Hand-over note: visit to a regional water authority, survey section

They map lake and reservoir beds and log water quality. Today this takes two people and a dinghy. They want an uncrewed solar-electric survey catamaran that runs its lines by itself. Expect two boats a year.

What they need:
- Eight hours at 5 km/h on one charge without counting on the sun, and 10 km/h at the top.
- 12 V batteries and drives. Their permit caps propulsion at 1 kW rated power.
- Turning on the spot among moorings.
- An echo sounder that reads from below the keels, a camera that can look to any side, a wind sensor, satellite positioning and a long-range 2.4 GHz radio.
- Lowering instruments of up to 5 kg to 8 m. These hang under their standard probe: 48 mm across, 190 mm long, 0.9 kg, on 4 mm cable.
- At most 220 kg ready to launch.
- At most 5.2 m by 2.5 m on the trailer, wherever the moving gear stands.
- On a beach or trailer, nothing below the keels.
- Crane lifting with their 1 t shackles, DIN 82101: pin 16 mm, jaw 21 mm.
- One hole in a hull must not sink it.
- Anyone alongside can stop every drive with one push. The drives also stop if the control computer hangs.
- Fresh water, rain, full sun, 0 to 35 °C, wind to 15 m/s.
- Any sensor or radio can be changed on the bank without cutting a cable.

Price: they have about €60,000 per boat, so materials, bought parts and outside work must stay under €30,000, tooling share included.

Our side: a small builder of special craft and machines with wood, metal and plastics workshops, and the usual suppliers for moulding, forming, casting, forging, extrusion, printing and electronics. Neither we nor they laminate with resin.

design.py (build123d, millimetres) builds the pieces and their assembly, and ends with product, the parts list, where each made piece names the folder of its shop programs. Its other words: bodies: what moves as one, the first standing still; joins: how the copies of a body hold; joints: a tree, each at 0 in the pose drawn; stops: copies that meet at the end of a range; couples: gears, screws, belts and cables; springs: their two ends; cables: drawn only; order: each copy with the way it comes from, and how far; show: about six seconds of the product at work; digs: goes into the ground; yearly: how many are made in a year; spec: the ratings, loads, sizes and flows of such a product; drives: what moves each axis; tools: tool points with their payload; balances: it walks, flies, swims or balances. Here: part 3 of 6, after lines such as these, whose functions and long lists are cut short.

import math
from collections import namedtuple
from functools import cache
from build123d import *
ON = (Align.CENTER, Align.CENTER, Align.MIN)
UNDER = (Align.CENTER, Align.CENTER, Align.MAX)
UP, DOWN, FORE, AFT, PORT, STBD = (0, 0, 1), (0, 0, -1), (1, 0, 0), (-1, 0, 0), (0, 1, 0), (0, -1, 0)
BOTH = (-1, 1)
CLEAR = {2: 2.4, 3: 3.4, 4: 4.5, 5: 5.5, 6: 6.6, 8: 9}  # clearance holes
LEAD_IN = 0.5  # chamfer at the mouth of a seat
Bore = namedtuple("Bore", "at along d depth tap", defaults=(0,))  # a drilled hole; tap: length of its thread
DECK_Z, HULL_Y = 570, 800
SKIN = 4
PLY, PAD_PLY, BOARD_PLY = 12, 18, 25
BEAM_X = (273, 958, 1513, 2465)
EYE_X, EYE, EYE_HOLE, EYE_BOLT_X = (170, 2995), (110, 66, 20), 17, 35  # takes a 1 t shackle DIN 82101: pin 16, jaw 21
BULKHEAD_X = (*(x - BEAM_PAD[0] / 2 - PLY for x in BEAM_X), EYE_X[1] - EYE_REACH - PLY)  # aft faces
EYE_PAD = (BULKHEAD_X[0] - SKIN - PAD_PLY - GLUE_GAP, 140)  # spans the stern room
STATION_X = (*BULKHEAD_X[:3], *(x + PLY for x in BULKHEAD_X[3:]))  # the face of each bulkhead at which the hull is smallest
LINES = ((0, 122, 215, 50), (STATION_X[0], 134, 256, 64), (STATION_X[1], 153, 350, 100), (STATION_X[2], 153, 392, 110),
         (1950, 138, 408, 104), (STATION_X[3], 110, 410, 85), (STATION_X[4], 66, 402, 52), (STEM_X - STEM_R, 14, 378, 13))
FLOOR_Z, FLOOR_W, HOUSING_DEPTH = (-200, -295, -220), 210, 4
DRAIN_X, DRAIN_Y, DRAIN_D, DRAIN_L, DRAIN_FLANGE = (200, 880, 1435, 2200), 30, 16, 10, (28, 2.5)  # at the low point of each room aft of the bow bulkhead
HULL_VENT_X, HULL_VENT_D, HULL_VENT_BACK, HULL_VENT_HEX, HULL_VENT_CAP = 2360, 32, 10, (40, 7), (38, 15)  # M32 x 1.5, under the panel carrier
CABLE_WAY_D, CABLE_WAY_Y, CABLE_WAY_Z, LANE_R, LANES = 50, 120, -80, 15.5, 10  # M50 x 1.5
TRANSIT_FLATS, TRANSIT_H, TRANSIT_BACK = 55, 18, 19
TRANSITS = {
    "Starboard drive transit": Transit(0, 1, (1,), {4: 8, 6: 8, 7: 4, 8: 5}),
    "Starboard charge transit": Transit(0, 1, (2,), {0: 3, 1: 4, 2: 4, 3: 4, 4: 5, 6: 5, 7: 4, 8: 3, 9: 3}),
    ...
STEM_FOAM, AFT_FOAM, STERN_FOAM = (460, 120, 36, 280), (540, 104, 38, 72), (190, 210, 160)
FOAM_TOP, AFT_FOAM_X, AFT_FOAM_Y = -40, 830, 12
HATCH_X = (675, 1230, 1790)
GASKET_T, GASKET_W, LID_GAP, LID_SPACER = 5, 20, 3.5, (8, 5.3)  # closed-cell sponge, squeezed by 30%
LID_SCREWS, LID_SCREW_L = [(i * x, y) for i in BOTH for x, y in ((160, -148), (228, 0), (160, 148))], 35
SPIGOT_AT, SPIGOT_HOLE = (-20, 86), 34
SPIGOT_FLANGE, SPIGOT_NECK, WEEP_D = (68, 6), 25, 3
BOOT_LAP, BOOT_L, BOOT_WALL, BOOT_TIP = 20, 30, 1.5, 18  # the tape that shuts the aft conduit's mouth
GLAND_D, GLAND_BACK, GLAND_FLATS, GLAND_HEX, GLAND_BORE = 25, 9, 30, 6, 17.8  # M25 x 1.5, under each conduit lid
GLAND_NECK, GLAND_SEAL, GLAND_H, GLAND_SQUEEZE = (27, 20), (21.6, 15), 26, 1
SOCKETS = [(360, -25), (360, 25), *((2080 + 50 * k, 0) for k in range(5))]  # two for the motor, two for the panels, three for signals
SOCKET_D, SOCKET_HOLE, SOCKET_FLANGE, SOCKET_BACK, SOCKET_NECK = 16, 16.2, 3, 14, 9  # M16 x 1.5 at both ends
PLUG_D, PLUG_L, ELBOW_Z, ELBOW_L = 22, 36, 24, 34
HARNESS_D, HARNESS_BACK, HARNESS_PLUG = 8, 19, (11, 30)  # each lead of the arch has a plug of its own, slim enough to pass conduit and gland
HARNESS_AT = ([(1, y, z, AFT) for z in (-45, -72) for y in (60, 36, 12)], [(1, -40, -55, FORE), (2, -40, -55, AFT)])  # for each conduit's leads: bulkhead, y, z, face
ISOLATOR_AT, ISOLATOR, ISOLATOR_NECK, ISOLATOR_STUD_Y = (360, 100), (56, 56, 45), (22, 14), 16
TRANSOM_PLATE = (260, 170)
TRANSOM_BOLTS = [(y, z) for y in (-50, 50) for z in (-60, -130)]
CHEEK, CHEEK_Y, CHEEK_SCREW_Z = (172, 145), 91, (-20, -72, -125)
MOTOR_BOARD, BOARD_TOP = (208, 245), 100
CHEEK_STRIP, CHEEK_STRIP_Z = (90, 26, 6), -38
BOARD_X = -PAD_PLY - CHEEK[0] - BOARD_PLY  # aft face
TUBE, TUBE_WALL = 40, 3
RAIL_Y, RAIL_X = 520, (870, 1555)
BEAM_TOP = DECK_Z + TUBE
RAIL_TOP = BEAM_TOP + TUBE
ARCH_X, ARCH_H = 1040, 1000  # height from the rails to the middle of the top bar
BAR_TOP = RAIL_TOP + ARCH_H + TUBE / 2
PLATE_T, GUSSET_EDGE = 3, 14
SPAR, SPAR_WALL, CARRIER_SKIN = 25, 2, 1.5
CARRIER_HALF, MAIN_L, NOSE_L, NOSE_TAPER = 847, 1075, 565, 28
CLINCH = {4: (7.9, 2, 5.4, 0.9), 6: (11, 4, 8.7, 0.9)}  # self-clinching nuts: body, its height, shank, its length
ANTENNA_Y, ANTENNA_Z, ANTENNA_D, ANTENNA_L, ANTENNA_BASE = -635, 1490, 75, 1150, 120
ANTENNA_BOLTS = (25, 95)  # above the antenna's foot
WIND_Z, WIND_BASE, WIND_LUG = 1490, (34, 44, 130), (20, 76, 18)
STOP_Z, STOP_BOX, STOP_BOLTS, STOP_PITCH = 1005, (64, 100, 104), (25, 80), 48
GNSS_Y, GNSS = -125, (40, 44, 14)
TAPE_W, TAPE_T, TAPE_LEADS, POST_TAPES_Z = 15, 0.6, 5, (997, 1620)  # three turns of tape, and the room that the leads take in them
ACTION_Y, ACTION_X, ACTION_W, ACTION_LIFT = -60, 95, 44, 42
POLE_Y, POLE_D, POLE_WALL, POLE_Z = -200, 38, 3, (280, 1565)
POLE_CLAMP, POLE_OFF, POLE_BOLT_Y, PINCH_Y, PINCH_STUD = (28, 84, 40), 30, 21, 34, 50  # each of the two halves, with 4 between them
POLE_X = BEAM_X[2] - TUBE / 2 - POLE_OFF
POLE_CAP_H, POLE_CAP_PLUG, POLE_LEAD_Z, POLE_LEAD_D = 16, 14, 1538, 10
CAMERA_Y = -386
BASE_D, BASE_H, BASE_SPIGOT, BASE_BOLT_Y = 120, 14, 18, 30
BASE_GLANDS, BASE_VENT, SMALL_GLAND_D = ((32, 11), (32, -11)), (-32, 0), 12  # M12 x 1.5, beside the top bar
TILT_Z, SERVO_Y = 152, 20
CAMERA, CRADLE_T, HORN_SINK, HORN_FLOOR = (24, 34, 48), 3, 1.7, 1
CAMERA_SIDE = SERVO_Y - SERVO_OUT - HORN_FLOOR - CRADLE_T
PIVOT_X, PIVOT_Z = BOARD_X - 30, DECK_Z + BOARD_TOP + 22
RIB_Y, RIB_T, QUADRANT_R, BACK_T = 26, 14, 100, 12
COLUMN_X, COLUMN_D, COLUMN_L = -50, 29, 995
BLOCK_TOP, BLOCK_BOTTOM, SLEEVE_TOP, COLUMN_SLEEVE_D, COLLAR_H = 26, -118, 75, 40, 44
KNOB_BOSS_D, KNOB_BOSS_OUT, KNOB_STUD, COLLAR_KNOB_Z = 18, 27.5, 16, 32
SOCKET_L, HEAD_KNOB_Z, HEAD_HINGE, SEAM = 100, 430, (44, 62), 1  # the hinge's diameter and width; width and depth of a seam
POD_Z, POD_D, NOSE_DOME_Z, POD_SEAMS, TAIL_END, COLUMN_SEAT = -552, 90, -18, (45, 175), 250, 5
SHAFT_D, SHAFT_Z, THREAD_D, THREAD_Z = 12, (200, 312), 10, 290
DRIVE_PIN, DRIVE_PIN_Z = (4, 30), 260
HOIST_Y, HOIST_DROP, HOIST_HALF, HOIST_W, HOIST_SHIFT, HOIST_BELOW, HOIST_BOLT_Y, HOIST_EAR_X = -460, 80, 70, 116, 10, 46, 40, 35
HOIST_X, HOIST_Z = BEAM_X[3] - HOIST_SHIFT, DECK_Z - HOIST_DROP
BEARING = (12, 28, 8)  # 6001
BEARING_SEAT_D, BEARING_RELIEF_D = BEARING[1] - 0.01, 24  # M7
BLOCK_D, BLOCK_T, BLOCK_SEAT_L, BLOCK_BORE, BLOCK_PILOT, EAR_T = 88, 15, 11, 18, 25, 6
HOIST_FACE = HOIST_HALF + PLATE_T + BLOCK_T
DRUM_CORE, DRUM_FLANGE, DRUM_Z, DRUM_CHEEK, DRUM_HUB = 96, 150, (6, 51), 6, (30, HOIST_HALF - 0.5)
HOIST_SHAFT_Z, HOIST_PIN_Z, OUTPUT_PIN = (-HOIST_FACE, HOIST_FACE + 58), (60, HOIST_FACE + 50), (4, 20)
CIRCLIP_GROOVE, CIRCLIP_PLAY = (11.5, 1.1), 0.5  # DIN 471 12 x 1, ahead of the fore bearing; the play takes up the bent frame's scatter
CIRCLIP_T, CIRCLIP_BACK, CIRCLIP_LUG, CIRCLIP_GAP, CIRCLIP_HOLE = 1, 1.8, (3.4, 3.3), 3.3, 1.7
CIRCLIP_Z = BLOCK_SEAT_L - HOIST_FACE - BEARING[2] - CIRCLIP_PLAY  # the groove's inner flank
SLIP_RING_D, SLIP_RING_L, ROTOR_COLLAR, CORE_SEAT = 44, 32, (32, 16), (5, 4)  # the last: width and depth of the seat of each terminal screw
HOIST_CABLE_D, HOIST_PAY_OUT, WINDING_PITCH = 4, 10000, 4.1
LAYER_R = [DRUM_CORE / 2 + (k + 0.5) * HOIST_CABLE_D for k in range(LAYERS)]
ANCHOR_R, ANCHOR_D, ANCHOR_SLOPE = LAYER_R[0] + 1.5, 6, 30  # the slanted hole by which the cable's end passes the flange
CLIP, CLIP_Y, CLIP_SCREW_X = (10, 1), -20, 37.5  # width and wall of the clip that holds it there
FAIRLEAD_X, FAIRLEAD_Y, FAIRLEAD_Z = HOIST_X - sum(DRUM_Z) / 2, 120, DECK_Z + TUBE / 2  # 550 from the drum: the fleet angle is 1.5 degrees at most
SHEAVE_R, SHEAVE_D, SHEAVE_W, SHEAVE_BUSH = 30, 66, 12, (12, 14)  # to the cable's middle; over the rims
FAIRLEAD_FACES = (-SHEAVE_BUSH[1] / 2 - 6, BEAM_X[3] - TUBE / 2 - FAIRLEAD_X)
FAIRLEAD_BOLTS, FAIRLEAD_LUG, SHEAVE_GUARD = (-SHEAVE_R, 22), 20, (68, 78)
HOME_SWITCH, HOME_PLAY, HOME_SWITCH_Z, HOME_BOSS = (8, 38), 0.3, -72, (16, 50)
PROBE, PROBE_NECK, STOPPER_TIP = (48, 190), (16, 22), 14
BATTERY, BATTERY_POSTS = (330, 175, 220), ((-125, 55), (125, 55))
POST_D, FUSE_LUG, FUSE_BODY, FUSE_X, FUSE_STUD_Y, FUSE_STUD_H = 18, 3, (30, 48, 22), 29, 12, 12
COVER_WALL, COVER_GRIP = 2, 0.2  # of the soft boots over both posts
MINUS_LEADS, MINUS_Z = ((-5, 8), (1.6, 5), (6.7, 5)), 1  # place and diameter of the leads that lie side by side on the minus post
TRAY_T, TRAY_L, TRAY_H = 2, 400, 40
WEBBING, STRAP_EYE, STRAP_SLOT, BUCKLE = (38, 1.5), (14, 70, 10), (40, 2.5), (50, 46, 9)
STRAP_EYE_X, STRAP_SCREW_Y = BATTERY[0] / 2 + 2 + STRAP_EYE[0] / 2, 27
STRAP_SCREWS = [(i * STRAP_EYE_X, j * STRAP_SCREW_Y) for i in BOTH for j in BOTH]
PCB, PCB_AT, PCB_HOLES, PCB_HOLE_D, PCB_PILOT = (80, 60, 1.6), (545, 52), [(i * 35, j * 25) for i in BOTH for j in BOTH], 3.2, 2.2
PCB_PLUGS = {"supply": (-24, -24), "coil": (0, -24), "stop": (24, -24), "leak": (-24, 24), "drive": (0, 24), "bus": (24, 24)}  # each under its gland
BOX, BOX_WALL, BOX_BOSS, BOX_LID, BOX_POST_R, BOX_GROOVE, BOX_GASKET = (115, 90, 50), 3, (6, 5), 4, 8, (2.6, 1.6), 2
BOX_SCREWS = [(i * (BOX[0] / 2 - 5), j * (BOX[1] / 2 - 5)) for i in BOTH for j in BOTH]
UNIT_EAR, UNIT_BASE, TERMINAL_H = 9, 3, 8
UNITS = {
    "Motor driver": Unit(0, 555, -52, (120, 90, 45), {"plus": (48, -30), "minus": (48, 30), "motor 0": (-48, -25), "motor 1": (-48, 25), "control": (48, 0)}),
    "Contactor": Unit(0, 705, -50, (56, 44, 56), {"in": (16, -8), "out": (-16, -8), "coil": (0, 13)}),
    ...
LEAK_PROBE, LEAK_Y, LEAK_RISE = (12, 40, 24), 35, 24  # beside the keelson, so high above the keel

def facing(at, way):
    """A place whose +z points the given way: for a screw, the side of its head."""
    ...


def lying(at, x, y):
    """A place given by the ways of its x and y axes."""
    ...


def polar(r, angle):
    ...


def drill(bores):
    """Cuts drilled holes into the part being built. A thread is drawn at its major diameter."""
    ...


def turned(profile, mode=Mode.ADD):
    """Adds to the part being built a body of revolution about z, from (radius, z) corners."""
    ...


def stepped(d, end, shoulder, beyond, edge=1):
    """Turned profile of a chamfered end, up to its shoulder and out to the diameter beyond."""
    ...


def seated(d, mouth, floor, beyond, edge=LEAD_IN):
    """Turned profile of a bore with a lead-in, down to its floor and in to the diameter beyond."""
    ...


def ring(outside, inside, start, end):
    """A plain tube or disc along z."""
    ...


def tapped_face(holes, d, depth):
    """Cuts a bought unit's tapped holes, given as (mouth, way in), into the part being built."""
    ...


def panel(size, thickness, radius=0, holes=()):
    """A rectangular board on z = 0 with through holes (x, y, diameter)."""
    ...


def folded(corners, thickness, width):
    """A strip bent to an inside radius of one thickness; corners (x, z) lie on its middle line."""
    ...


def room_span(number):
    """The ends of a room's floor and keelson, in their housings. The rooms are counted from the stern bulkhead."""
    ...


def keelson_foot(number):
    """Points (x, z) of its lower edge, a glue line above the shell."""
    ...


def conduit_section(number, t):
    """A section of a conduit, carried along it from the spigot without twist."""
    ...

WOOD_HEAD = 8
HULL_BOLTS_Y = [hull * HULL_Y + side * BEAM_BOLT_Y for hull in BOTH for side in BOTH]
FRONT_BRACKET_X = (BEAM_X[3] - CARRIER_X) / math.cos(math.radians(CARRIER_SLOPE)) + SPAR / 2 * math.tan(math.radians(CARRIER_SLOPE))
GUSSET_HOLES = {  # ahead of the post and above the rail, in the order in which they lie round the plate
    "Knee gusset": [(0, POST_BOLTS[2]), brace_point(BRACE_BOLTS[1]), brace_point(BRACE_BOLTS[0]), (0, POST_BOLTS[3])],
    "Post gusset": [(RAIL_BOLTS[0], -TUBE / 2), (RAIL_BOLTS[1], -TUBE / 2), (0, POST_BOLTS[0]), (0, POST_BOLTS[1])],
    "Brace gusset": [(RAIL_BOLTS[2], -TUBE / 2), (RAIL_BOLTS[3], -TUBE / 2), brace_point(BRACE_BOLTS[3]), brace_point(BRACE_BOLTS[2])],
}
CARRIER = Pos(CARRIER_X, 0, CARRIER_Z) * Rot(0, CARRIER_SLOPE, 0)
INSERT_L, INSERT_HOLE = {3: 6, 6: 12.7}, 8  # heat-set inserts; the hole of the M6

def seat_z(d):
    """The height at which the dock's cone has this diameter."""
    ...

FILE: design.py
@cache
def make_sheave():
    with BuildPart() as sheave:
        add(ring(SHEAVE_D, SHEAVE_BUSH[0] + 0.1, -SHEAVE_W / 2, SHEAVE_W / 2))
        with BuildSketch(Plane.XZ):
            with Locations((SHEAVE_R + 0.3, 0)):
                Circle(HOIST_CABLE_D / 2 + 0.3)
                Polygon((-1, -2), (6, -6), (6, 6), (-1, 2), align=None)
        revolve(axis=Axis.Z, mode=Mode.SUBTRACT)
    return sheave.part


@cache
def make_sheave_bush():
    return ring(SHEAVE_BUSH[0], 6.2, -SHEAVE_BUSH[1] / 2, SHEAVE_BUSH[1] / 2)


@cache
def make_home_switch():
    """A potted barrel whose sensing face is at z = 0."""
    return ring(HOME_SWITCH[0], 0, 0, HOME_SWITCH[1])


BLOCK_BORES = [Bore((side * HOIST_EAR_X, 0, 0), UP, CLEAR[6], BLOCK_T + 1) for side in BOTH]
BLOCK_FLOOR = BLOCK_T - BLOCK_SEAT_L
BLOCK_SEAT = [*seated(BEARING_SEAT_D, BLOCK_T, BLOCK_FLOOR, BEARING_RELIEF_D), (BEARING_RELIEF_D / 2, BLOCK_FLOOR - 1), (BLOCK_BORE / 2, BLOCK_FLOOR - 1)]
BLOCK_SPIGOT, BLOCK_EDGE = stepped(BLOCK_PILOT - 0.05, -PLATE_T, 0, BLOCK_D, LEAD_IN), stepped(BLOCK_D, BLOCK_T, 0, 0)[:2]


@cache
def make_bearing_block():
    """Its spigot locates it in the frame, and the mouth of its seat locates the gearmotor."""
    with BuildPart() as block:
        turned([*BLOCK_SEAT, (BLOCK_BORE / 2, -PLATE_T), *BLOCK_SPIGOT, *BLOCK_EDGE[::-1]])
        drill(BLOCK_BORES)
    return block.part


BARREL_Z, DRUM_BORE = (DRUM_Z[0] + DRUM_CHEEK, DRUM_Z[1] - DRUM_CHEEK), SHAFT_D + 0.05
DRUM_ENDS = stepped(DRUM_FLANGE, *DRUM_Z, 0)[:2], stepped(*DRUM_HUB, DRUM_Z[1], DRUM_FLANGE)
FLEET = Vector(FAIRLEAD_Y - SHEAVE_R - HOIST_Y, FAIRLEAD_Z - HOIST_Z)  # from the drum's axis to the sheave's
CABLE_RISE = math.degrees(math.atan2(FLEET.Y, FLEET.X) - math.asin((LAYER_R[-1] - SHEAVE_R) / FLEET.length))
ANCHOR_WAY, ANCHOR_Z, ANCHOR_L = Vector(0, *polar(1, ANCHOR_SLOPE)), DRUM_Z[0] + DRUM_CHEEK / 2, 24
CLIP_Z = DRUM_Z[0] - CLIP[1] - HOIST_CABLE_D / 2
DRUM_BORES = [Bore((0, -DRUM_HUB[0] / 2, HOIST_PIN_Z[0]), PORT, DRIVE_PIN[0], DRUM_HUB[0] + 1), Bore((CLIP_SCREW_X, CLIP_Y, DRUM_Z[0]), UP, 3.3, 17),
              Bore(tuple(Vector(ANCHOR_R, 0, ANCHOR_Z) - ANCHOR_WAY * ANCHOR_L / 2), tuple(ANCHOR_WAY), ANCHOR_D, ANCHOR_L)]
HOIST_SHAFT_BORES = [Bore((0, -SHAFT_D / 2, z), PORT, DRIVE_PIN[0], SHAFT_D + 1) for z in HOIST_PIN_Z]
HOIST_SHAFT_ENDS = [stepped(SHAFT_D, end, 0, 0, 0.5)[:2] for end in HOIST_SHAFT_Z]
CIRCLIP_FLANKS = CIRCLIP_Z - CIRCLIP_GROOVE[1], CIRCLIP_Z


@cache
def make_hoist_drum():
    """Narrow and deep, so that the cable lays itself. Its end passes the flange, is clipped to it, and goes on to the slip ring."""
    with BuildPart() as drum:
        turned([(DRUM_BORE / 2, DRUM_Z[0]), *DRUM_ENDS[0], *DRUM_ENDS[1][::-1], (DRUM_BORE / 2, DRUM_HUB[1])])
        add(ring(DRUM_FLANGE + 1, DRUM_CORE, *BARREL_Z), mode=Mode.SUBTRACT)
        drill(DRUM_BORES)
    return drum.part


@cache
def make_cable_clip():
    """In the drum's coordinates, as it lies screwed down on the flange."""
    width, wall = CLIP
    with BuildPart() as clip:
        with BuildSketch(Plane.XZ.offset(-CLIP_Y)):
            with Locations((ANCHOR_R, DRUM_Z[0])):
                Rectangle(ANCHOR_R - CLIP_SCREW_X + 5, 2 * wall, align=Align.MAX)
            with Locations((ANCHOR_R, CLIP_Z)):
                Circle(HOIST_CABLE_D / 2 + wall)
                Circle(HOIST_CABLE_D / 2, mode=Mode.SUBTRACT)
        extrude(amount=width / 2, both=True)
        with Locations((CLIP_SCREW_X, CLIP_Y, DRUM_Z[0])):
            Hole(CLEAR[4] / 2)
    return clip.part


@cache
def make_hoist_shaft():
    with BuildPart() as shaft:
        turned([(0, HOIST_SHAFT_Z[0]), *HOIST_SHAFT_ENDS[0], *HOIST_SHAFT_ENDS[1][::-1], (0, HOIST_SHAFT_Z[1])])
        add(ring(SHAFT_D + 1, CIRCLIP_GROOVE[0], *CIRCLIP_FLANKS), mode=Mode.SUBTRACT)
        drill(HOIST_SHAFT_BORES)
    return shaft.part


def eared_flange(hole):
    with BuildSketch() as flange:
        SlotCenterToCenter(2 * HOIST_EAR_X, 18)
        with GridLocations(2 * HOIST_EAR_X, 0, 2, 1):
            Circle(hole / 2, mode=Mode.SUBTRACT)
    extrude(flange.sketch, EAR_T)


GEAR_CASE_L, SWITCH_PORT = 42, (145, -20, 28)  # the port is the home switch's socket, on the end of the motor's can


@cache
def make_hoist_gearmotor():
    """Worm case on z = 0, with the motor's can square to the output."""
    with BuildPart() as case:
        eared_flange(CLEAR[6])
        Cylinder(28, GEAR_CASE_L, align=ON)
        Cylinder(BEARING[1] / 2 - 0.03, 2.5, align=UNDER)  # pilot
        with Locations(facing((-20, -36, 28), FORE)):
            Cylinder(12, 70, align=ON)
            with Locations((0, 0, 70)):
                Cylinder(26, 95, align=ON)
        with Locations(facing(SWITCH_PORT, FORE)):
            Cylinder(HARNESS_D / 2, SOCKET_NECK, align=ON)
        Hole(10.1, GEAR_CASE_L)
    return case.part


@cache
def make_hoist_output():
    with BuildPart() as output:
        add(ring(20, SHAFT_D + 0.04, 1, HOIST_SHAFT_Z[1] - HOIST_FACE))
        with Locations(facing((0, 0, HOIST_PIN_Z[1] - HOIST_FACE), PORT)):
            Hole(DRIVE_PIN[0] / 2)
    return output.part


SLIP_RING_TAPS = [((side * HOIST_EAR_X, 0, 0), UP) for side in BOTH]


@cache
def make_slip_ring_stator():
    """Its two screws are drawn up last, when it has found its place on the shaft."""
    with BuildPart() as stator:
        eared_flange(6)
        Cylinder(SLIP_RING_D / 2, SLIP_RING_L, align=ON)
        Hole(10.1, SLIP_RING_L)
    return stator.part


@cache
def make_slip_ring_rotor():
    """The cores of the probe's cable end under four screws, sunk in the collar."""
    bore, collar = SHAFT_D / 2 + 0.025, SLIP_RING_L + 0.5
    with BuildPart() as rotor:
        turned([(bore, 1), (10, 1), (10, collar), (ROTOR_COLLAR[0] / 2, collar), (ROTOR_COLLAR[0] / 2, collar + ROTOR_COLLAR[1]), (bore, collar + ROTOR_COLLAR[1])])
        tapped_face([((*polar(ROTOR_COLLAR[0] / 2 + 1, a), collar + ROTOR_COLLAR[1] / 2), (*polar(-1, a), 0)) for a in (45, 135, 225, 315)], CORE_SEAT[0], CORE_SEAT[1] + 1)
    return rotor.part


@cache
def make_terminal_tape():
    """Self-fusing tape over a bed of mastic, wound round the rotor's collar and the cable's end; in the rotor's coordinates."""
    outside, end = ROTOR_COLLAR[0] + 2 * BOOT_WALL, SLIP_RING_L + 0.5 + ROTOR_COLLAR[1]
    with BuildPart() as tape:
        add(ring(outside, ROTOR_COLLAR[0] - 0.2, end + 1 - ROTOR_COLLAR[1], end))
        drill([Bore((0, -outside / 2 - 1, SLIP_RING_L + ROTOR_COLLAR[1] / 2), PORT, HOIST_CABLE_D, BOOT_WALL + 3)])
    return tape.part


@cache
def make_probe():
    """Hangs from z = 0; its sensors stand in an open guard."""
    r, length = PROBE[0] / 2, PROBE[1]
    with BuildPart() as probe:
        turned([(0, 0), *stepped(PROBE_NECK[0], 0, -PROBE_NECK[1], PROBE[0]), (r, -length), (r - 3, -length), (r - 3, 45 - length), (6, 45 - length), (6, 12 - length), (0, 12 - length)])
        with PolarLocations(r, 4):
            with Locations((0, 0, 24 - length)):
                Box(12, 16, 30, mode=Mode.SUBTRACT)
    return probe.part


@cache
def make_line_stopper():
    """A rubber cone with a ring magnet in its foot, pushed over the probe's neck."""
    (neck, low), top = PROBE_NECK, seat_z(STOPPER_TIP) - seat_z(PROBE[0]) - PROBE_NECK[1]
    with BuildPart() as stopper:
        turned([(neck / 2 - 0.3, 0), (neck / 2 - 0.3, -low), (PROBE[0] / 2, -low), (STOPPER_TIP / 2, top), (HOIST_CABLE_D / 2, top), (HOIST_CABLE_D / 2, 0)])
    return stopper.part


# ======== Electrics in the hulls ========

BATTERY_TAPS = [((*at, BATTERY[2] + TERMINAL_H), DOWN) for at in BATTERY_POSTS]


@cache
def make_battery():
    with BuildPart() as battery:
        Box(*BATTERY, align=ON)
        fillet(battery.edges().filter_by(Axis.Z), 10)
        chamfer(battery.edges().group_by(Axis.Z)[0] + battery.edges().group_by(Axis.Z)[-1], 3)
        with Locations(*[(*at, BATTERY[2]) for at in BATTERY_POSTS]):  # M8 terminals
            Cylinder(POST_D / 2, TERMINAL_H, align=ON)
        tapped_face(BATTERY_TAPS, 8, 14)
    return battery.part


@cache
def make_terminal_fuse():
    """Bolted on the plus post by its lug; each stud has a fuse of its own."""
    with BuildPart() as fuse:
        with BuildSketch():
            with Locations((FUSE_X / 2, 0)):
                SlotCenterToCenter(FUSE_X, 20)
            Circle(CLEAR[8] / 2, mode=Mode.SUBTRACT)
        extrude(amount=FUSE_LUG)
        with Locations((FUSE_X, 0, 0)):
            Box(*FUSE_BODY, align=ON)
        with Locations(*[(FUSE_X, side * FUSE_STUD_Y, FUSE_BODY[2]) for side in BOTH]):
            Cylinder(4, FUSE_STUD_H, align=ON)
    return fuse.part


FUSED_Z = FUSE_BODY[2] + FUSE_STUD_H / 2  # where the two leads meet their studs


@cache
def make_plus_boot():
    """Covers post, bolt, fuses and studs down to the battery's lid, and grips the fuse block."""
    top, bolt = TERMINAL_H + FUSE_BODY[2] + FUSE_STUD_H + 1, TERMINAL_H + FUSE_LUG + 6
    with BuildPart() as boot:
        for wall, mode in ((COVER_WALL, Mode.ADD), (0, Mode.SUBTRACT)):
            with Locations((FUSE_X, 0, -TERMINAL_H)):
                Box(*(size + 2 * (wall - COVER_GRIP) for size in FUSE_BODY[:2]), top + wall, align=ON, mode=mode)
            with BuildSketch(Plane.XY.offset(-TERMINAL_H)):
                with Locations((FUSE_X / 2, 0)):
                    SlotCenterToCenter(FUSE_X, 22 + 2 * wall)
            extrude(amount=bolt + wall, mode=mode)
        drill([Bore((FUSE_X + way * FUSE_BODY[0], -way * FUSE_STUD_Y, FUSED_Z), (-way, 0, 0), d, FUSE_BODY[0]) for way, d in ((-1, 8), (1, 5))])
    return boot.part


@cache
def make_minus_boot():
    """Grips the post; its leads come in through a snout."""
    with BuildPart() as boot:
        with BuildSketch(Plane.XY.offset(-TERMINAL_H)):
            Circle(POST_D / 2 + 2 * COVER_WALL)
            Rectangle(POST_D + 4 * COVER_WALL, POST_D + 4 * COVER_WALL, align=(Align.CENTER, Align.MIN))
        extrude(amount=2 * TERMINAL_H)
        fillet(boot.edges().group_by(Axis.Z)[-1], COVER_WALL)
        with Locations(facing((0, 0, -TERMINAL_H), DOWN)):
            Hole(POST_D / 2 - COVER_GRIP, 2 * TERMINAL_H - COVER_WALL)
        with Locations((0, 0, MINUS_Z)):
            Box(POST_D + 1, 2 * POST_D, 8, align=(Align.CENTER, Align.MIN, Align.CENTER), mode=Mode.SUBTRACT)
    return boot.part


TRAY_CORNERS = [(side * (BATTERY[1] + TRAY_T + 1) / 2, z) for side, z in ((-1, TRAY_H), (-1, TRAY_T / 2), (1, TRAY_T / 2), (1, TRAY_H))]
TRAY_BORES = [Bore((y, x, TRAY_T), DOWN, CLEAR[4], TRAY_T + 1) for x, y in STRAP_SCREWS]


@cache
def make_battery_tray():
    strip = folded(TRAY_CORNERS, TRAY_T, TRAY_L)
    with BuildPart() as tray:
        add(strip)
        drill(TRAY_BORES)
    return tray.part


@cache
def make_strap_eye():
    """Screwed down at each end of the battery, which it also chocks."""
    with BuildPart() as eye:
        add(panel(STRAP_EYE[:2], STRAP_EYE[2], 4, [(0, side * STRAP_SCREW_Y, CLEAR[4]) for side in BOTH]))
        Box(STRAP_EYE[0], *STRAP_SLOT, align=ON, mode=Mode.SUBTRACT)
    return eye.part


@cache
def make_battery_strap():
    """Webbing over the battery, with a loop round each eye and a plastic buckle on top: nothing in it conducts."""
    (width, t), end, top, low = WEBBING, BATTERY[0] / 2, BATTERY[2], STRAP_SLOT[1]
    out, bar = STRAP_EYE_X + STRAP_EYE[0] / 2, STRAP_EYE[2]
    with BuildPart() as strap:
        with BuildSketch(Plane.XZ):
            Polygon((0, top), (end - 3, top), (end, top - 3), (end, low - t), (out + t, low - t), (out + t, bar), (end + 2 * t, 4 * bar), (end + 2 * t, 7 * bar), (end + t, 7 * bar),
                    (end + t, top - 2.4), (end - 2.4, top + t), (0, top + t), align=None)
            Polygon((end + t, low), (out, low), (out, bar), (end + t, 4 * bar), align=None, mode=Mode.SUBTRACT)
            mirror(about=Plane.YZ)
        extrude(amount=width / 2, both=True)
        with Locations((0, 0, top)):
            add(panel(BUCKLE[:2], BUCKLE[2], 5))
    return strap.part


def ears(size):
    return panel((size[0] + 4 * UNIT_EAR - 2, 24), UNIT_BASE, 6, [(side * (size[0] / 2 + UNIT_EAR), 0, CLEAR[4]) for side in BOTH])


@cache
def make_unit(name):
    """A bought case on a base with two ears, its terminals on top."""
    size, terminals = UNITS[name].size, UNITS[name].terminals
    with BuildPart() as unit:
        Box(*size, align=ON)
        fillet(unit.edges().filter_by(Axis.Z), 5)
        add(ears(size))
        with Locations(*[(*at, size[2]) for at in terminals.values()]):
            Cylinder(4, TERMINAL_H, align=ON)
        with Locations((0, 0, size[2])):
            if name in ("Motor driver", "Hoist driver", "Charge controller", "Controller"):  # cooling fins
                with GridLocations(0, 10, 1, size[1] // 10 - 1):
                    Box(size[0] / 2, 5, 10, align=UNDER, mode=Mode.SUBTRACT)
            elif name in ("Breaker", "Service breaker"):  # reset lever
                Cylinder(size[1] / 5, 6, align=ON)
                Box(8, size[1] / 2, 18, align=ON)
    return unit.part


@cache
def make_isolator():
    """Hangs under the deck by its neck, which takes the key from above."""
    with BuildPart() as switch:
        Box(*ISOLATOR, align=UNDER)
        fillet(switch.edges().filter_by(Axis.Z), 12)
        Cylinder(ISOLATOR_NECK[0] / 2, ISOLATOR_NECK[1], align=ON)
        with Locations((0, 0, ISOLATOR_NECK[1])):
            Box(14, 5, 10, align=UNDER, mode=Mode.SUBTRACT)
        with Locations(*[(0, side * ISOLATOR_STUD_Y, -ISOLATOR[2]) for side in BOTH]):
            Cylinder(4, TERMINAL_H, align=UNDER)
    return switch.part


def box_room(grow):
    """The inside of the board's box, which leaves the lid's screws outside, grown by so much."""
    with BuildSketch() as room:
        RectangleRounded(*(size - 2 * (BOX_WALL - grow) for size in BOX[:2]), BOX_POST_R / 2)
        with Locations(*BOX_SCREWS):
            Circle(BOX_POST_R - grow, mode=Mode.SUBTRACT)
    return room.sketch


def box_rim(width):
    """A strip along the middle of the box's rim."""
    outer, inner = (box_room((BOX_WALL + side * width) / 2 - 0.3) for side in (1, -1))
    return outer - inner


BOX_TAPS = [((*at, BOX[2]), DOWN) for at in BOX_SCREWS]


@cache
def make_board_box():
    room = box_room(0)
    with BuildPart() as box:
        add(panel(BOX[:2], BOX[2], 3))
        add(ears(BOX))
        extrude(Pos(0, 0, BOX_WALL) * room, BOX[2], dir=UP, mode=Mode.SUBTRACT)
        with Locations(*[(*at, BOX_WALL + BOX_BOSS[1]) for at in PCB_HOLES]):
            Cylinder(BOX_BOSS[0] / 2, BOX_BOSS[1], align=UNDER)
            Hole(PCB_PILOT / 2, BOX_BOSS[1] + 1)
        tapped_face(BOX_TAPS, 4, 10)
    return box.part


@cache
def make_box_lid():
    groove = box_rim(BOX_GROOVE[0])
    with BuildPart() as lid:
        add(panel(BOX[:2], BOX_LID, 3, [*((*at, CLEAR[4]) for at in BOX_SCREWS), *((*at, SMALL_GLAND_D + 0.2) for at in PCB_PLUGS.values())]))
        extrude(groove, BOX_GROOVE[1], dir=UP, mode=Mode.SUBTRACT)
    return lid.part


@cache
def make_box_gasket():
    """Drawn at its free thickness; the lid squeezes it by 20%."""
    rim = box_rim(BOX_GASKET)
    with BuildPart() as gasket:
        extrude(rim, BOX_GASKET, dir=DOWN)
    return gasket.part


@cache
def make_watchdog_board():
    return panel(PCB[:2], PCB[2], holes=[(*at, PCB_HOLE_D) for at in PCB_HOLES])


@cache
def make_leak_probe():
    with BuildPart() as probe:
        Box(*LEAK_PROBE, align=(Align.MAX, Align.CENTER, Align.MIN))
        with Locations(*[(-LEAK_PROBE[0] / 2, side * 10, 0) for side in BOTH]):
            Cylinder(1.5, 12, align=UNDER)
    return probe.part


# ======== Standard parts ========

@cache
def make_cap_screw(d, length):
    """ISO 4762"""
    with BuildPart() as screw:
        turned([(0, -length), (d / 2 - 0.5, -length), (d / 2, 0.5 - length), (d / 2, 0), ((1.5 * d + 1) / 2, 0), ((1.5 * d + 1) / 2, d), (0, d)])
        with BuildSketch(Plane.XY.offset(d)):
            RegularPolygon({3: 2.5, 4: 3, 5: 4, 6: 5, 8: 6}[d] / 2, 6, major_radius=False)
        extrude(amount=-d / 2, mode=Mode.SUBTRACT)
    return screw.part


@cache
def make_hex_bolt(length):
    """ISO 4017, M8"""
    with BuildPart() as bolt:
        with BuildSketch():
            RegularPolygon(6.5, 6, major_radius=False)
        extrude(amount=5.3)
        Cylinder(4, length, align=UNDER)
    return bolt.part


@cache
def make_lid_screw():
    """DIN 6921, M5: a ring spanner works it under the panel carrier."""
    with BuildPart() as bolt:
        with BuildSketch():
            RegularPolygon(4, 6, major_radius=False)
        extrude(amount=5.4)
        turned([(0, -LID_SCREW_L), *stepped(5, -LID_SCREW_L, 0, 11.8, 0.5), (5.9, 1), (3.5, 2), (0, 2)])
    return bolt.part


@cache
def make_pan_screw(d, length, point=0):
    """Cross-recessed pan head; with a point, a tapping screw."""
    head, high = 0.95 * d, 0.75 * d
    with BuildPart() as screw:
        turned([(0, -length), (d / 10 if point else d / 2 - 0.3, -length), (d / 2, (point or 0.3) - length), (d / 2, 0), (head, 0), (head, high / 2), (0.6 * head, high), (0, high)])
        with Locations((0, 0, high)):
            Box(d, d / 5, high, mode=Mode.SUBTRACT)
            Box(d / 5, d, high, mode=Mode.SUBTRACT)
    return screw.part


@cache
def make_wood_screw(length):
    with BuildPart() as screw:
        turned([(0, -length), (0.15, -length), (2, 4.8 - length), (2, -2), (WOOD_HEAD / 2, 0), (0, 0)])
    return screw.part

@cache
def make_nut(d):
    """ISO 7040"""
    flats, high, whole = {6: (10, 5.2, 7), 8: (13, 6.8, 9), 10: (16, 8.4, 11.4)}[d]
    with BuildPart() as nut:
        with BuildSketch():
            RegularPolygon(flats / 2, 6, major_radius=False)
        extrude(amount=high)
        Cylinder(0.45 * flats, whole, align=ON)
        Hole(d / 2, whole)
    return nut.part


WASHER_T = {6: 1.6, 8: 1.6, 10: 2}


@cache
def make_washer(d):
    return ring(2 * d, d + (0.5 if d > 8 else 0.4), 0, WASHER_T[d])


@cache
def make_spring_pin(d, length):
    """ISO 8752, as it sits in its hole"""
    with BuildPart() as pin:
        turned([(0.3 * d, 0), (0.42 * d, 0), (d / 2, 0.75), (d / 2, length - 0.75), (0.42 * d, length), (0.3 * d, length)])
        Box(0.5, d, length, align=(Align.CENTER, Align.MAX, Align.MIN), mode=Mode.SUBTRACT)
    return pin.part


@cache
def make_circlip():
    """DIN 471, as it sits in its groove"""
    inner, (wide, high) = CIRCLIP_GROOVE[0] / 2, CIRCLIP_LUG
    across = (CIRCLIP_GAP + wide) / 2
    with BuildPart() as circlip:
        with BuildSketch():
            with Locations((0, 0.2 * CIRCLIP_BACK)):
                Circle(inner + 0.8 * CIRCLIP_BACK)
            with Locations(*[(side * across, -0.6 * inner) for side in BOTH]):
                Rectangle(wide, inner + high, align=(Align.CENTER, Align.MAX))
            Circle(inner + high, mode=Mode.INTERSECT)
            Circle(inner, mode=Mode.SUBTRACT)
            Rectangle(CIRCLIP_GAP, inner + 2 * high, align=(Align.CENTER, Align.MAX), mode=Mode.SUBTRACT)
            with Locations(*[(side * across, -math.sqrt((inner + high - CIRCLIP_HOLE) ** 2 - across ** 2)) for side in BOTH]):
                Circle(CIRCLIP_HOLE / 2, mode=Mode.SUBTRACT)
        extrude(amount=CIRCLIP_T)
    return circlip.part


@cache
def make_set_screw(d, length):
    return ring(d, 0, -length, 0)


@cache
def make_clinch_nut(d):
    body, height, shank, length = CLINCH[d]
    with BuildPart() as nut:
        turned([(d / 2, -length), (shank / 2, -length), (shank / 2, 0), (body / 2, 0), (body / 2, height), (d / 2, height)])
    return nut.part


@cache
def make_insert(d):
    return ring(d + 1, d, -INSERT_L[d], 0)


@cache
def make_knurled_insert():
    """M6: a pilot and two bands, drawn to the root of their knurls; the teeth, 8.7 across, melt into the wall and are left off"""
    pilot, root, length = INSERT_HOLE / 2 - 0.05, INSERT_HOLE / 2 + 0.02, INSERT_L[6]
    with BuildPart() as insert:
        turned([(3, 0), (root, 0), (root, -4), (pilot, -4), (pilot, -6), (root, -6), (root, -10), (pilot, -10), (pilot, -length), (3, -length)])
    return insert.part


TEE_NUT = {5: (17, 1.2, 6.3, 10), 8: (22, 1.5, 9.8, 15)}  # flange, sheet, barrel, height


@cache
def make_tee_nut(d):
    """Closed at its flange and bonded in, so that no water follows the bolt into the hull."""
    flange, sheet, barrel, height = TEE_NUT[d]
    with BuildPart() as nut:
        turned([(0, 0), (0, sheet), (flange / 2, sheet), (flange / 2, 0), (barrel / 2, 0), (barrel / 2, sheet - height), (d / 2, sheet - height), (d / 2, 0)])
    return nut.part


@cache
def make_star_knob(stud):
    """DIN 6336, 32 across, with an M6 stud"""
    with BuildPart() as knob:
        with BuildSketch(Plane.XY.offset(10)):
            Circle(16)
            with PolarLocations(18.5, 7):
                Circle(5, mode=Mode.SUBTRACT)
        extrude(amount=11)
        Cylinder(6, 10, align=ON)
        Cylinder(3, stud, align=UNDER)
    return knob.part


@cache
def make_bearing_ring(outer):
    with BuildPart() as race:
        add(ring(BEARING[1], 17.2, 0, BEARING[2]) if outer else ring(17.1, BEARING[0], 0, BEARING[2]))
        chamfer(race.edges().filter_by(GeomType.CIRCLE).group_by(SortBy.RADIUS)[-1 if outer else 0], 0.3)
    return race.part


@cache
def make_o_ring(bore, cord):
    with BuildPart() as o_ring:
        Torus((bore + cord) / 2, cord / 2)
    return o_ring.part


@cache
def make_socket(d, back):
    """A panel socket with its flange on z = 0: thread for the locknut behind, and for the plug's coupling ring in front."""
    with BuildPart() as socket:
        with BuildSketch():
            RegularPolygon(d / 2 + 3, 6, major_radius=False)
        extrude(amount=SOCKET_FLANGE)
        with Locations((0, 0, -back)):
            Cylinder(d / 2, back + SOCKET_FLANGE + SOCKET_NECK, align=ON)
    return socket.part


def coupling_ring(outside, thread):
    """Adds a plug's fluted ring, from z = 0 up."""
    with BuildSketch() as flutes:
        Circle(outside / 2)
        with PolarLocations(outside / 2 + 0.5, 8):
            Circle(1.5, mode=Mode.SUBTRACT)
    extrude(flutes.sketch, SOCKET_NECK + 3)
    Cylinder(thread / 2, SOCKET_NECK, align=ON, mode=Mode.SUBTRACT)


@cache
def make_straight_plug(outside, length, thread):
    with BuildPart() as plug:
        coupling_ring(outside, thread)
        turned([(0, SOCKET_NECK + 3), (outside / 2 - 2, SOCKET_NECK + 3), (outside / 2 - 2, length - 8), (outside / 2 - 5, length), (0, length)])
    return plug.part


@cache
def make_angled_plug():
    """Its cable leaves along +x."""
    with BuildPart() as plug:
        coupling_ring(PLUG_D, SOCKET_D)
        with Locations((0, 0, SOCKET_NECK + 3)):
            Cylinder(PLUG_D / 2 - 2, ELBOW_Z - SOCKET_NECK + 5, align=ON)
        with Locations(facing((0, 0, ELBOW_Z), FORE)):
            Cylinder(PLUG_D / 2 - 4, ELBOW_L, align=ON)
    return plug.part


@cache
def make_panel_nut(d):
    with BuildPart() as nut:
        with BuildSketch():
            RegularPolygon(d / 2 + 3, 6, major_radius=False)
            Circle(d / 2, mode=Mode.SUBTRACT)
        extrude(amount=4)
    return nut.part


@cache
def make_grommet():
    with BuildPart() as grommet:
        turned([(2.1, -POLE_WALL - 2), (POLE_LEAD_D / 2 + 0.3, -POLE_WALL - 2), (POLE_LEAD_D / 2 + 0.3, 0), (7, 0), (7, 2), (2.1, 2)])
    return grommet.part


def hexagon(flats, start, end):
    """Adds a hexagon along z to the part being built."""
    with BuildSketch(Plane.XY.offset(start)) as outline:
        RegularPolygon(flats / 2, 6, major_radius=False)
    extrude(outline.sketch, end - start)


@cache
def make_conduit_gland():
    """The body, on its panel at z = 0; the insert stands on the shoulder in its neck."""
    with BuildPart() as gland:
        hexagon(GLAND_FLATS, 0, GLAND_HEX)
        turned([(0, -GLAND_BACK), (GLAND_D / 2, -GLAND_BACK), (GLAND_D / 2, 0), (GLAND_NECK[0] / 2, 0), (GLAND_NECK[0] / 2, GLAND_NECK[1]), (0, GLAND_NECK[1])])
        with Locations((0, 0, GLAND_NECK[1])):
            CounterBoreHole(GLAND_BORE / 2, GLAND_SEAL[0] / 2, GLAND_NECK[1] - GLAND_HEX)
    return gland.part


GLAND_NUT_Z = (GLAND_HEX + 1, GLAND_HEX + GLAND_SEAL[1] - GLAND_SQUEEZE)  # its rim, and the shoulder that squeezes the insert


@cache
def make_gland_nut():
    with BuildPart() as nut:
        hexagon(GLAND_FLATS, GLAND_NUT_Z[0], GLAND_NECK[1])
        turned([(0, GLAND_NECK[1]), (GLAND_FLATS / 2 - 0.2, GLAND_NECK[1]), (GLAND_FLATS / 2 - 0.2, GLAND_H - 3), (GLAND_BORE / 2 + 2, GLAND_H), (0, GLAND_H)])
        with Locations(facing((0, 0, GLAND_NUT_Z[0]), DOWN)):
            CounterBoreHole(GLAND_BORE / 2, GLAND_NECK[0] / 2, GLAND_NUT_Z[1] - GLAND_NUT_Z[0])
    return nut.part


@cache
def make_cable_seal(holes):
    """A gland's rubber insert for several cables (x, y, diameter), slit so that it is laid round them once their plugs are through; drawn before the nut squeezes it."""
    with BuildPart() as seal:
        Cylinder((GLAND_SEAL[0] + GLAND_SQUEEZE) / 2, GLAND_SEAL[1], align=UNDER)
        for x, y, d in holes:
            with Locations((x, y, 0)):
                Hole(d / 2)
    return seal.part


@cache
def make_small_gland(cable):
    """M12 x 1.5, tightened on its cable."""
    with BuildPart() as gland:
        hexagon(15, 0, 3.5)
        turned([(0, -8), (6, -8), (6, 5.5), (8.4, 5.5), (8.4, 16), (6, 22), (0, 22)])
        with Locations(facing((0, 0, -8), DOWN)):
            CounterBoreHole(cable / 2, 3.4, 20)
    return gland.part


@cache
def make_vent():
    """M12 x 1.5; the membrane under its cap passes air and no water."""
    with BuildPart() as vent:
        hexagon(17, 0, 4)
        turned([(0, -8), (6, -8), (6, 4), (8, 4), (8, 6), (7, 7), (0, 7)])
    return vent.part


@cache
def make_hull_vent():
    """Keeps the shut hull at the pressure outside as it warms and cools."""
    (flats, base), (cap, height) = HULL_VENT_HEX, HULL_VENT_CAP
    with BuildPart() as vent:
        hexagon(flats, 0, base)
        turned([(0, -HULL_VENT_BACK), *stepped(HULL_VENT_D, -HULL_VENT_BACK, base, cap), *stepped(cap, height, base, 0, 2)[1::-1], (0, height)])
    return vent.part


def lane_at(number):
    return polar(LANE_R, 360 * number / LANES)


@cache
def make_transit(name):
    """A gland whose gel insert closes round each cable that is pushed through it."""
    with BuildPart() as transit:
        hexagon(TRANSIT_FLATS, 0, TRANSIT_H / 2)
        turned([(0, -TRANSIT_BACK), (CABLE_WAY_D / 2, -TRANSIT_BACK), (CABLE_WAY_D / 2, 0), (TRANSIT_FLATS / 2 - 1, 0), (TRANSIT_FLATS / 2 - 1, TRANSIT_H - 3),
                (TRANSIT_FLATS / 2 - 4, TRANSIT_H), (0, TRANSIT_H)])
        for number, d in TRANSITS[name].cables.items():
            with Locations((*lane_at(number), TRANSIT_H)):
                Hole(d / 2)
    return transit.part


@cache
def make_lead_plug():
    outside, length = HARNESS_PLUG
    with BuildPart() as plug:
        turned([(HARNESS_D / 2, 0), (outside / 2, 0), (outside / 2, SOCKET_NECK + 3), (outside / 2 - 0.75, SOCKET_NECK + 3), (outside / 2 - 0.75, length - 8), (3.5, length),
                (0, length), (0, SOCKET_NECK), (HARNESS_D / 2, SOCKET_NECK)])
    return plug.part


@cache
def make_drain_plug():
    """Lies within the depth of the keel band, and is undone with a coin."""
    flange, height = DRAIN_FLANGE
    with BuildPart() as plug:
        turned([(0, -DRAIN_L), (DRAIN_D / 2, -DRAIN_L), (DRAIN_D / 2, 0), (flange / 2, 0), (flange / 2, 1), (flange / 2 - 3, height), (0, height)])
        with Locations((0, 0, height)):
            Box(DRAIN_D - 4, 2, 2, align=UNDER, mode=Mode.SUBTRACT)
    return plug.part


@cache
def make_coil_tie():
    """Tape round three turns of the radio's lead, which run along z."""
    with BuildPart() as tie:
        with BuildSketch():
            SlotOverall(20, 8, rotation=90)
            SlotOverall(18, 6, rotation=90, mode=Mode.SUBTRACT)
        extrude(amount=TAPE_W / 2, both=True)
    return tie.part


@cache
def make_loom_tape(over=0):
    """Round a tube along z, the leads on its -x face, and what lies so high on its +y face."""
    with BuildPart() as tape:
        with BuildSketch():
            with Locations((-TAPE_LEADS / 2, over / 2)):
                RectangleRounded(TUBE + TAPE_LEADS + 2 * TAPE_T, TUBE + over + 2 * TAPE_T, TAPE_T)
                Rectangle(TUBE + TAPE_LEADS, TUBE + over, mode=Mode.SUBTRACT)
        extrude(amount=TAPE_W / 2, both=True)
    return tape.part


@cache
def make_spacer(outside, bore, height):
    return ring(outside, bore, 0, height)


# ======== Places: starboard copies first, then port ========

SIDES = ("starboard", "port")
BULKHEADS = {"Stern bulkhead": (0, (0, 1)), "Arch socket bulkhead": (1, (0,)), "Arch bulkhead": (1, (1,)), "Middle socket bulkhead": (2, (0,)), "Middle bulkhead": (2, (1,)),
             "Bow bulkhead": (3, (0, 1)), "Fore frame": (4, (0, 1))}  # its number from the stern, and the hulls that have it
KEELSONS = ("Aft keelson", "Battery keelson", "Fore keelson", "Bow keelson")
HULLS = [Pos(0, side * HULL_Y, DECK_Z) for side in BOTH]
DRIVES = [Pos(PIVOT_X, side * HULL_Y, PIVOT_Z) for side in BOTH]
PODS = [drive * lying((COLUMN_X, 0, POD_Z), UP, PORT) for drive in DRIVES]
CAM = Pos(ARCH_X, CAMERA_Y, BAR_TOP)
SERVO_AT = CAM * lying((0, SERVO_Y, TILT_Z), UP, AFT)
CAMERA_AT = CAM * Pos(0, CAMERA_SIDE - CAMERA[1] / 2, TILT_Z)
ANTENNA = Pos(ARCH_X, ANTENNA_Y, ANTENNA_Z)
HANGER = Pos(ARCH_X, -RAIL_Y - TUBE / 2, ANTENNA_Z) * Rot(0, 0, -90)
WIND = Pos(ARCH_X + TUBE / 2, RAIL_Y, WIND_Z)
STOP_AT = [Pos(ARCH_X, TUBE / 2 - RAIL_Y, STOP_Z), Pos(ARCH_X, RAIL_Y - TUBE / 2, STOP_Z) * Rot(0, 0, 180)]
ACTION = Pos(ARCH_X, ACTION_Y, BAR_TOP)
HOIST = Pos(HOIST_X, HOIST_Y, HOIST_Z)
AXLE = HOIST * lying((0, 0, 0), PORT, DOWN)
DRUM_AT = AXLE * Rot(0, 0, -120 - CABLE_RISE)  # hauled in, the cable leaves the top of the full drum
FAIRLEAD_AT = Pos(FAIRLEAD_X, FAIRLEAD_Y, FAIRLEAD_Z)
SHEAVE_AT = FAIRLEAD_AT * lying((0, -SHEAVE_R, 0), PORT, DOWN)
AXLE_ENDS = [AXLE * Rot(180, 0, 0), AXLE]
POLE_CLAMP_Z = DECK_Z + TUBE / 2
BATTERY_AT = Pos(HATCH_X[1], 0, FLOOR_Z[1] + TRAY_T)
PCB_Z, BOX_TOP = FLOOR_Z[0] + BOX_WALL + BOX_BOSS[1], Pos(*PCB_AT, FLOOR_Z[0] + BOX[2])
POSTS = [BATTERY_AT * Pos(*at, BATTERY[2] + TERMINAL_H) for at in BATTERY_POSTS]  # plus, minus
LID_TOP = LID_GAP + PAD_PLY
PAD_Z = -SKIN - PAD_PLY
SPIGOTS = [HULLS[0] * Pos(x + SPIGOT_AT[0], SPIGOT_AT[1], LID_TOP) for x in HATCH_X[:2]]
CONDUITS = [at * Pos(0, 0, SPIGOT_FLANGE[1] + SPIGOT_NECK) for at in SPIGOTS]
KNOB_Z = (SLEEVE_TOP + COLLAR_KNOB_Z, HEAD_KNOB_Z)
HARNESS = [[HULLS[0] * facing((BULKHEAD_X[number] + PLY * (way == FORE), y, z), way) for number, y, z, way in leads] for leads in HARNESS_AT]
SIGNAL_SOCKETS, COAXIAL_SOCKETS = HARNESS[0][:4] + HARNESS[1], HARNESS[0][4:]
GLANDS = [at * Pos(0, 0, -PAD_PLY) * Rot(180, 0, 0) for at in SPIGOTS]
TRANSIT_AT = {name: [HULLS[way.hull] * lying((BULKHEAD_X[number] + PLY, way.side * CABLE_WAY_Y, CABLE_WAY_Z), PORT, UP) for number in way.bulkheads] for name, way in TRANSITS.items()}
LEAK_PROBES = [Pos(BULKHEAD_X[number] + ahead, LEAK_Y, LEAK_RISE - LINES[number + 1][2]) for number, ahead in ((1, 0), (2, 0), (2, PLY + LEAK_PROBE[0]))]
AFT_FOAM_LEAN = math.degrees(math.atan2(AFT_FOAM[1] - AFT_FOAM[2], 2 * AFT_FOAM[0]))
COIL_AT, COIL_R, COIL_TURNS, COIL_PITCH = (ARCH_X + 85, -RAIL_Y - 62, RAIL_TOP + 140), 85, 3, 6  # the radio's lead, round an octagon of this radius
PLUG_TURNS = ((0, 0, -90, 90, 90, 90, 90), (0, 0, -90, -90, -90, -90, -90))  # inboard, but for the nose panel's
PLUGS = [[hull * Pos(*at, SOCKET_FLANGE) * Rot(0, 0, turn) for at, turn in zip(SOCKETS, turns)] for hull, turns in zip(HULLS, PLUG_TURNS)]
POLE_CLAMP_AT = Pos(POLE_X, POLE_Y, POLE_CLAMP_Z - POLE_CLAMP[2] / 2)
PINCH_FACES = [facing((POLE_X - POLE_OFF, POLE_Y + side * PINCH_Y, POLE_CLAMP_Z), AFT) for side in BOTH]
REAR_BRACKETS = [Pos(BEAM_X[2], side * RAIL_Y, RAIL_TOP) for side in BOTH]
FRONT_BRACKETS = [Pos(BEAM_X[3], side * HULL_BOLTS_Y[-1], BEAM_TOP) * Rot(0, 0, -90 * side) for side in BOTH]
TAPER = polar(1, NOSE_TAPER)


def each(frames, *places):
    return [frame * place for frame in frames for place in places]


def lifted(places, height):
    return each(places, Pos(0, 0, height))


def behind(places, grip):
    """Where the nuts lie on bolts whose heads are at these places."""
    return each(places, facing((0, 0, -grip), DOWN))


def unit_at(name):
    return Pos(UNITS[name].x, UNITS[name].y, FLOOR_Z[UNITS[name].floor])


def on_coil(angle):
    """Where a tie lies round the coil of the radio's lead."""
    x, z = polar(COIL_R * math.cos(math.pi / 8), angle)
    return Pos(COIL_AT) * lying((x, COIL_PITCH * (1 + (angle - 180) % 360 / 360), z), (x, 0, z), PORT)


def athwart(x, z=0):
    return lying((x, 0, z), PORT, AFT)


BEAM_WASHERS = [Pos(x, y, BEAM_TOP + PLATE_T * (x == BEAM_X[3] and abs(y) > HULL_Y)) for y in HULL_BOLTS_Y for x in BEAM_X]
RAIL_WASHERS = [Pos(x, side * RAIL_Y, RAIL_TOP + PLATE_T * (x == BEAM_X[2])) for side in BOTH for x in BEAM_X[1:3]]
TRANSOM_WASHERS = each(HULLS, *[facing((-PAD_PLY, y, z), AFT) for y, z in TRANSOM_BOLTS])
CARRIER_BOLTS = [*(CARRIER * facing((-PLATE_T, side * RAIL_Y, -SPAR / 2), AFT) for side in BOTH),
                 *(CARRIER * facing((FRONT_BRACKET_X, side * (CARRIER_HALF + PLATE_T), -SPAR / 2), (0, side, 0)) for side in BOTH)]
CARRIER_FACES = behind(CARRIER_BOLTS, SPAR + PLATE_T)
TUBE_FACES = {  # where the washer of an M6 bolt lies on a tube and on its sleeve
    "Gusset": [facing((ARCH_X + x, side * (RAIL_Y - TUBE / 2), RAIL_TOP + z), (0, -side, 0)) for side in BOTH for holes in GUSSET_HOLES.values() for x, z in holes],
    "Base": [CAM * facing((0, side * BASE_BOLT_Y, -TUBE), DOWN) for side in BOTH],
    "Antenna": [HANGER * facing((-TUBE, 0, z), AFT) for z in ANTENNA_BOLTS],
    "Stop": each(STOP_AT, *[facing((0, -TUBE, z), STBD) for z in STOP_BOLTS]),
    "Pole": [facing((BEAM_X[2] + TUBE / 2, POLE_Y + side * POLE_BOLT_Y, POLE_CLAMP_Z), FORE) for side in BOTH],
    "Hoist": [HOIST * Pos(HOIST_SHIFT, side * HOIST_BOLT_Y, HOIST_DROP + TUBE) for side in BOTH],
    "Fairlead": [FAIRLEAD_AT * facing((FAIRLEAD_FACES[1] + TUBE, y, 0), FORE) for y in FAIRLEAD_BOLTS],
}
EARS = [each([end], *[Pos(side * HOIST_EAR_X, 0, HOIST_FACE) for side in BOTH]) for end in AXLE_ENDS]
PROBE_AT = FAIRLEAD_AT * Pos(0, 0, seat_z(PROBE[0]) + PROBE_NECK[1])
FAIRLEAD_WASHERS = behind(TUBE_FACES["Fairlead"], TUBE + FAIRLEAD_FACES[1] - FAIRLEAD_FACES[0])
STOP_HEADS = [[at * facing((end * STOP_BOX[0] / 2, (STOP_BOX[1] + slant * side * STOP_PITCH) / 2, (STOP_BOX[2] + side * STOP_PITCH) / 2), (end, 0, 0))
               for end, at in zip(BOTH, STOP_AT) for side in BOTH] for slant in (1, -1)]  # all face aft
PIVOT_BOLTS = each(DRIVES, facing((0, -RIB_Y - RIB_T, 0), STBD))

AT = {
    "Right hull shell": HULLS,
    "Left hull shell": HULLS,
    "Deck": HULLS,
    "Keel band": HULLS,
    **{name: [HULLS[s] * lying((BULKHEAD_X[number] + PLY, 0, 0), STBD, UP) for s in hulls] for name, (number, hulls) in BULKHEADS.items()},
    **{name: each(HULLS, lying((0, PAD_PLY / 2, 0), FORE, UP) * Pos(keelson_foot(number)[0])) for number, name in enumerate(KEELSONS)},
    **{name: each(hulls, Pos(sum(room_span(k)) / 2, 0, FLOOR_Z[k] - PLY))
       for name, k, hulls in (("Aft floor", 0, HULLS), ("Battery floor", 1, HULLS), ("Starboard floor", 2, HULLS[:1]), ("Port floor", 2, HULLS[1:]))},
    "Beam pad": each(HULLS, *[Pos(x, 0, PAD_Z) for x in BEAM_X]),
    "Eye pad": each(HULLS, Pos(STATION_X[0] - EYE_PAD[0] / 2, 0, PAD_Z) * Rot(0, 0, 180), Pos(STATION_X[4] + EYE_PAD[0] / 2, 0, PAD_Z)),
    "Transom pad": each(HULLS, lying((SKIN, 0, 0), PORT, UP)),
    "Aft foam": each(HULLS, *[lying((AFT_FOAM_X, y, FLOOR_Z[0] - PLY), AFT, UP) * Rot(0, 0, AFT_FOAM_LEAN) * Pos(0, -AFT_FOAM[1] / 2) for y in (-AFT_FOAM_Y, AFT_FOAM_Y + AFT_FOAM[3])]),
    "Stem foam": each(HULLS, Pos(STATION_X[4], 0, FOAM_TOP)),
    "Stern foam": each(HULLS, Pos(STATION_X[0] - STERN_FOAM[0] / 2, 0, FOAM_TOP)),
    "Hatch frame": each(HULLS, *[Pos(x, 0, -SKIN - PLY) for x in HATCH_X]),
    "Hatch gasket": each(HULLS, *[Pos(x, 0, 0) for x in HATCH_X]),
    "Lid spacer": each(HULLS, *[Pos(x + dx, y, 0) for x in HATCH_X for dx, y in LID_SCREWS]),
    "Hatch lid": [HULLS[0] * Pos(HATCH_X[2], 0, LID_GAP), *(HULLS[1] * Pos(x, 0, LID_GAP) for x in HATCH_X)],
    "Conduit lid": [HULLS[0] * Pos(x, 0, LID_GAP) for x in HATCH_X[:2]],
    "Conduit spigot": SPIGOTS,
    **{name: GLANDS for name in ("Conduit gland", "Gland nut")},
    **{name: lifted([at], -PAD_PLY - GLAND_HEX) for name, at in zip(("Aft conduit seal", "Middle conduit seal"), SPIGOTS)},
    "Conduit boot": [CONDUITS[0] * conduit_section(0, 1)],
    "Coil tie": [on_coil(135), on_coil(315)],
    "Coil tape": [on_coil(45)],
    "Post tape": [Pos(ARCH_X, -RAIL_Y, z) for z in POST_TAPES_Z],
    "Bar tape": [lying((ARCH_X, GNSS_Y, BAR_TOP - TUBE / 2), FORE, UP)],
    "Aft conduit": CONDUITS[:1],
    "Middle conduit": CONDUITS[1:],
    "Lifting eye": each(HULLS, *[lying((x, EYE[2] / 2, 0), FORE, UP) for x in EYE_X]),
    "Transom plate": each(HULLS, lying((-PAD_PLY, 0, -TRANSOM_PLATE[1] / 2), PORT, UP)),
    "Mount cheek": each(HULLS, *[lying((-PAD_PLY - CHEEK[0] / 2, side * CHEEK_Y + PAD_PLY / 2, -CHEEK[1] / 2), FORE, UP) for side in BOTH]),
    "Cheek strip": each(HULLS, *[lying((BOARD_X + BOARD_PLY + CHEEK_STRIP[0] / 2, side * (CHEEK_Y + PAD_PLY / 2), CHEEK_STRIP_Z), FORE, (0, 0, -side)) for side in BOTH]),
    "Motor board": each(HULLS, lying((BOARD_X + BOARD_PLY, 0, BOARD_TOP - MOTOR_BOARD[1] / 2), STBD, UP)),
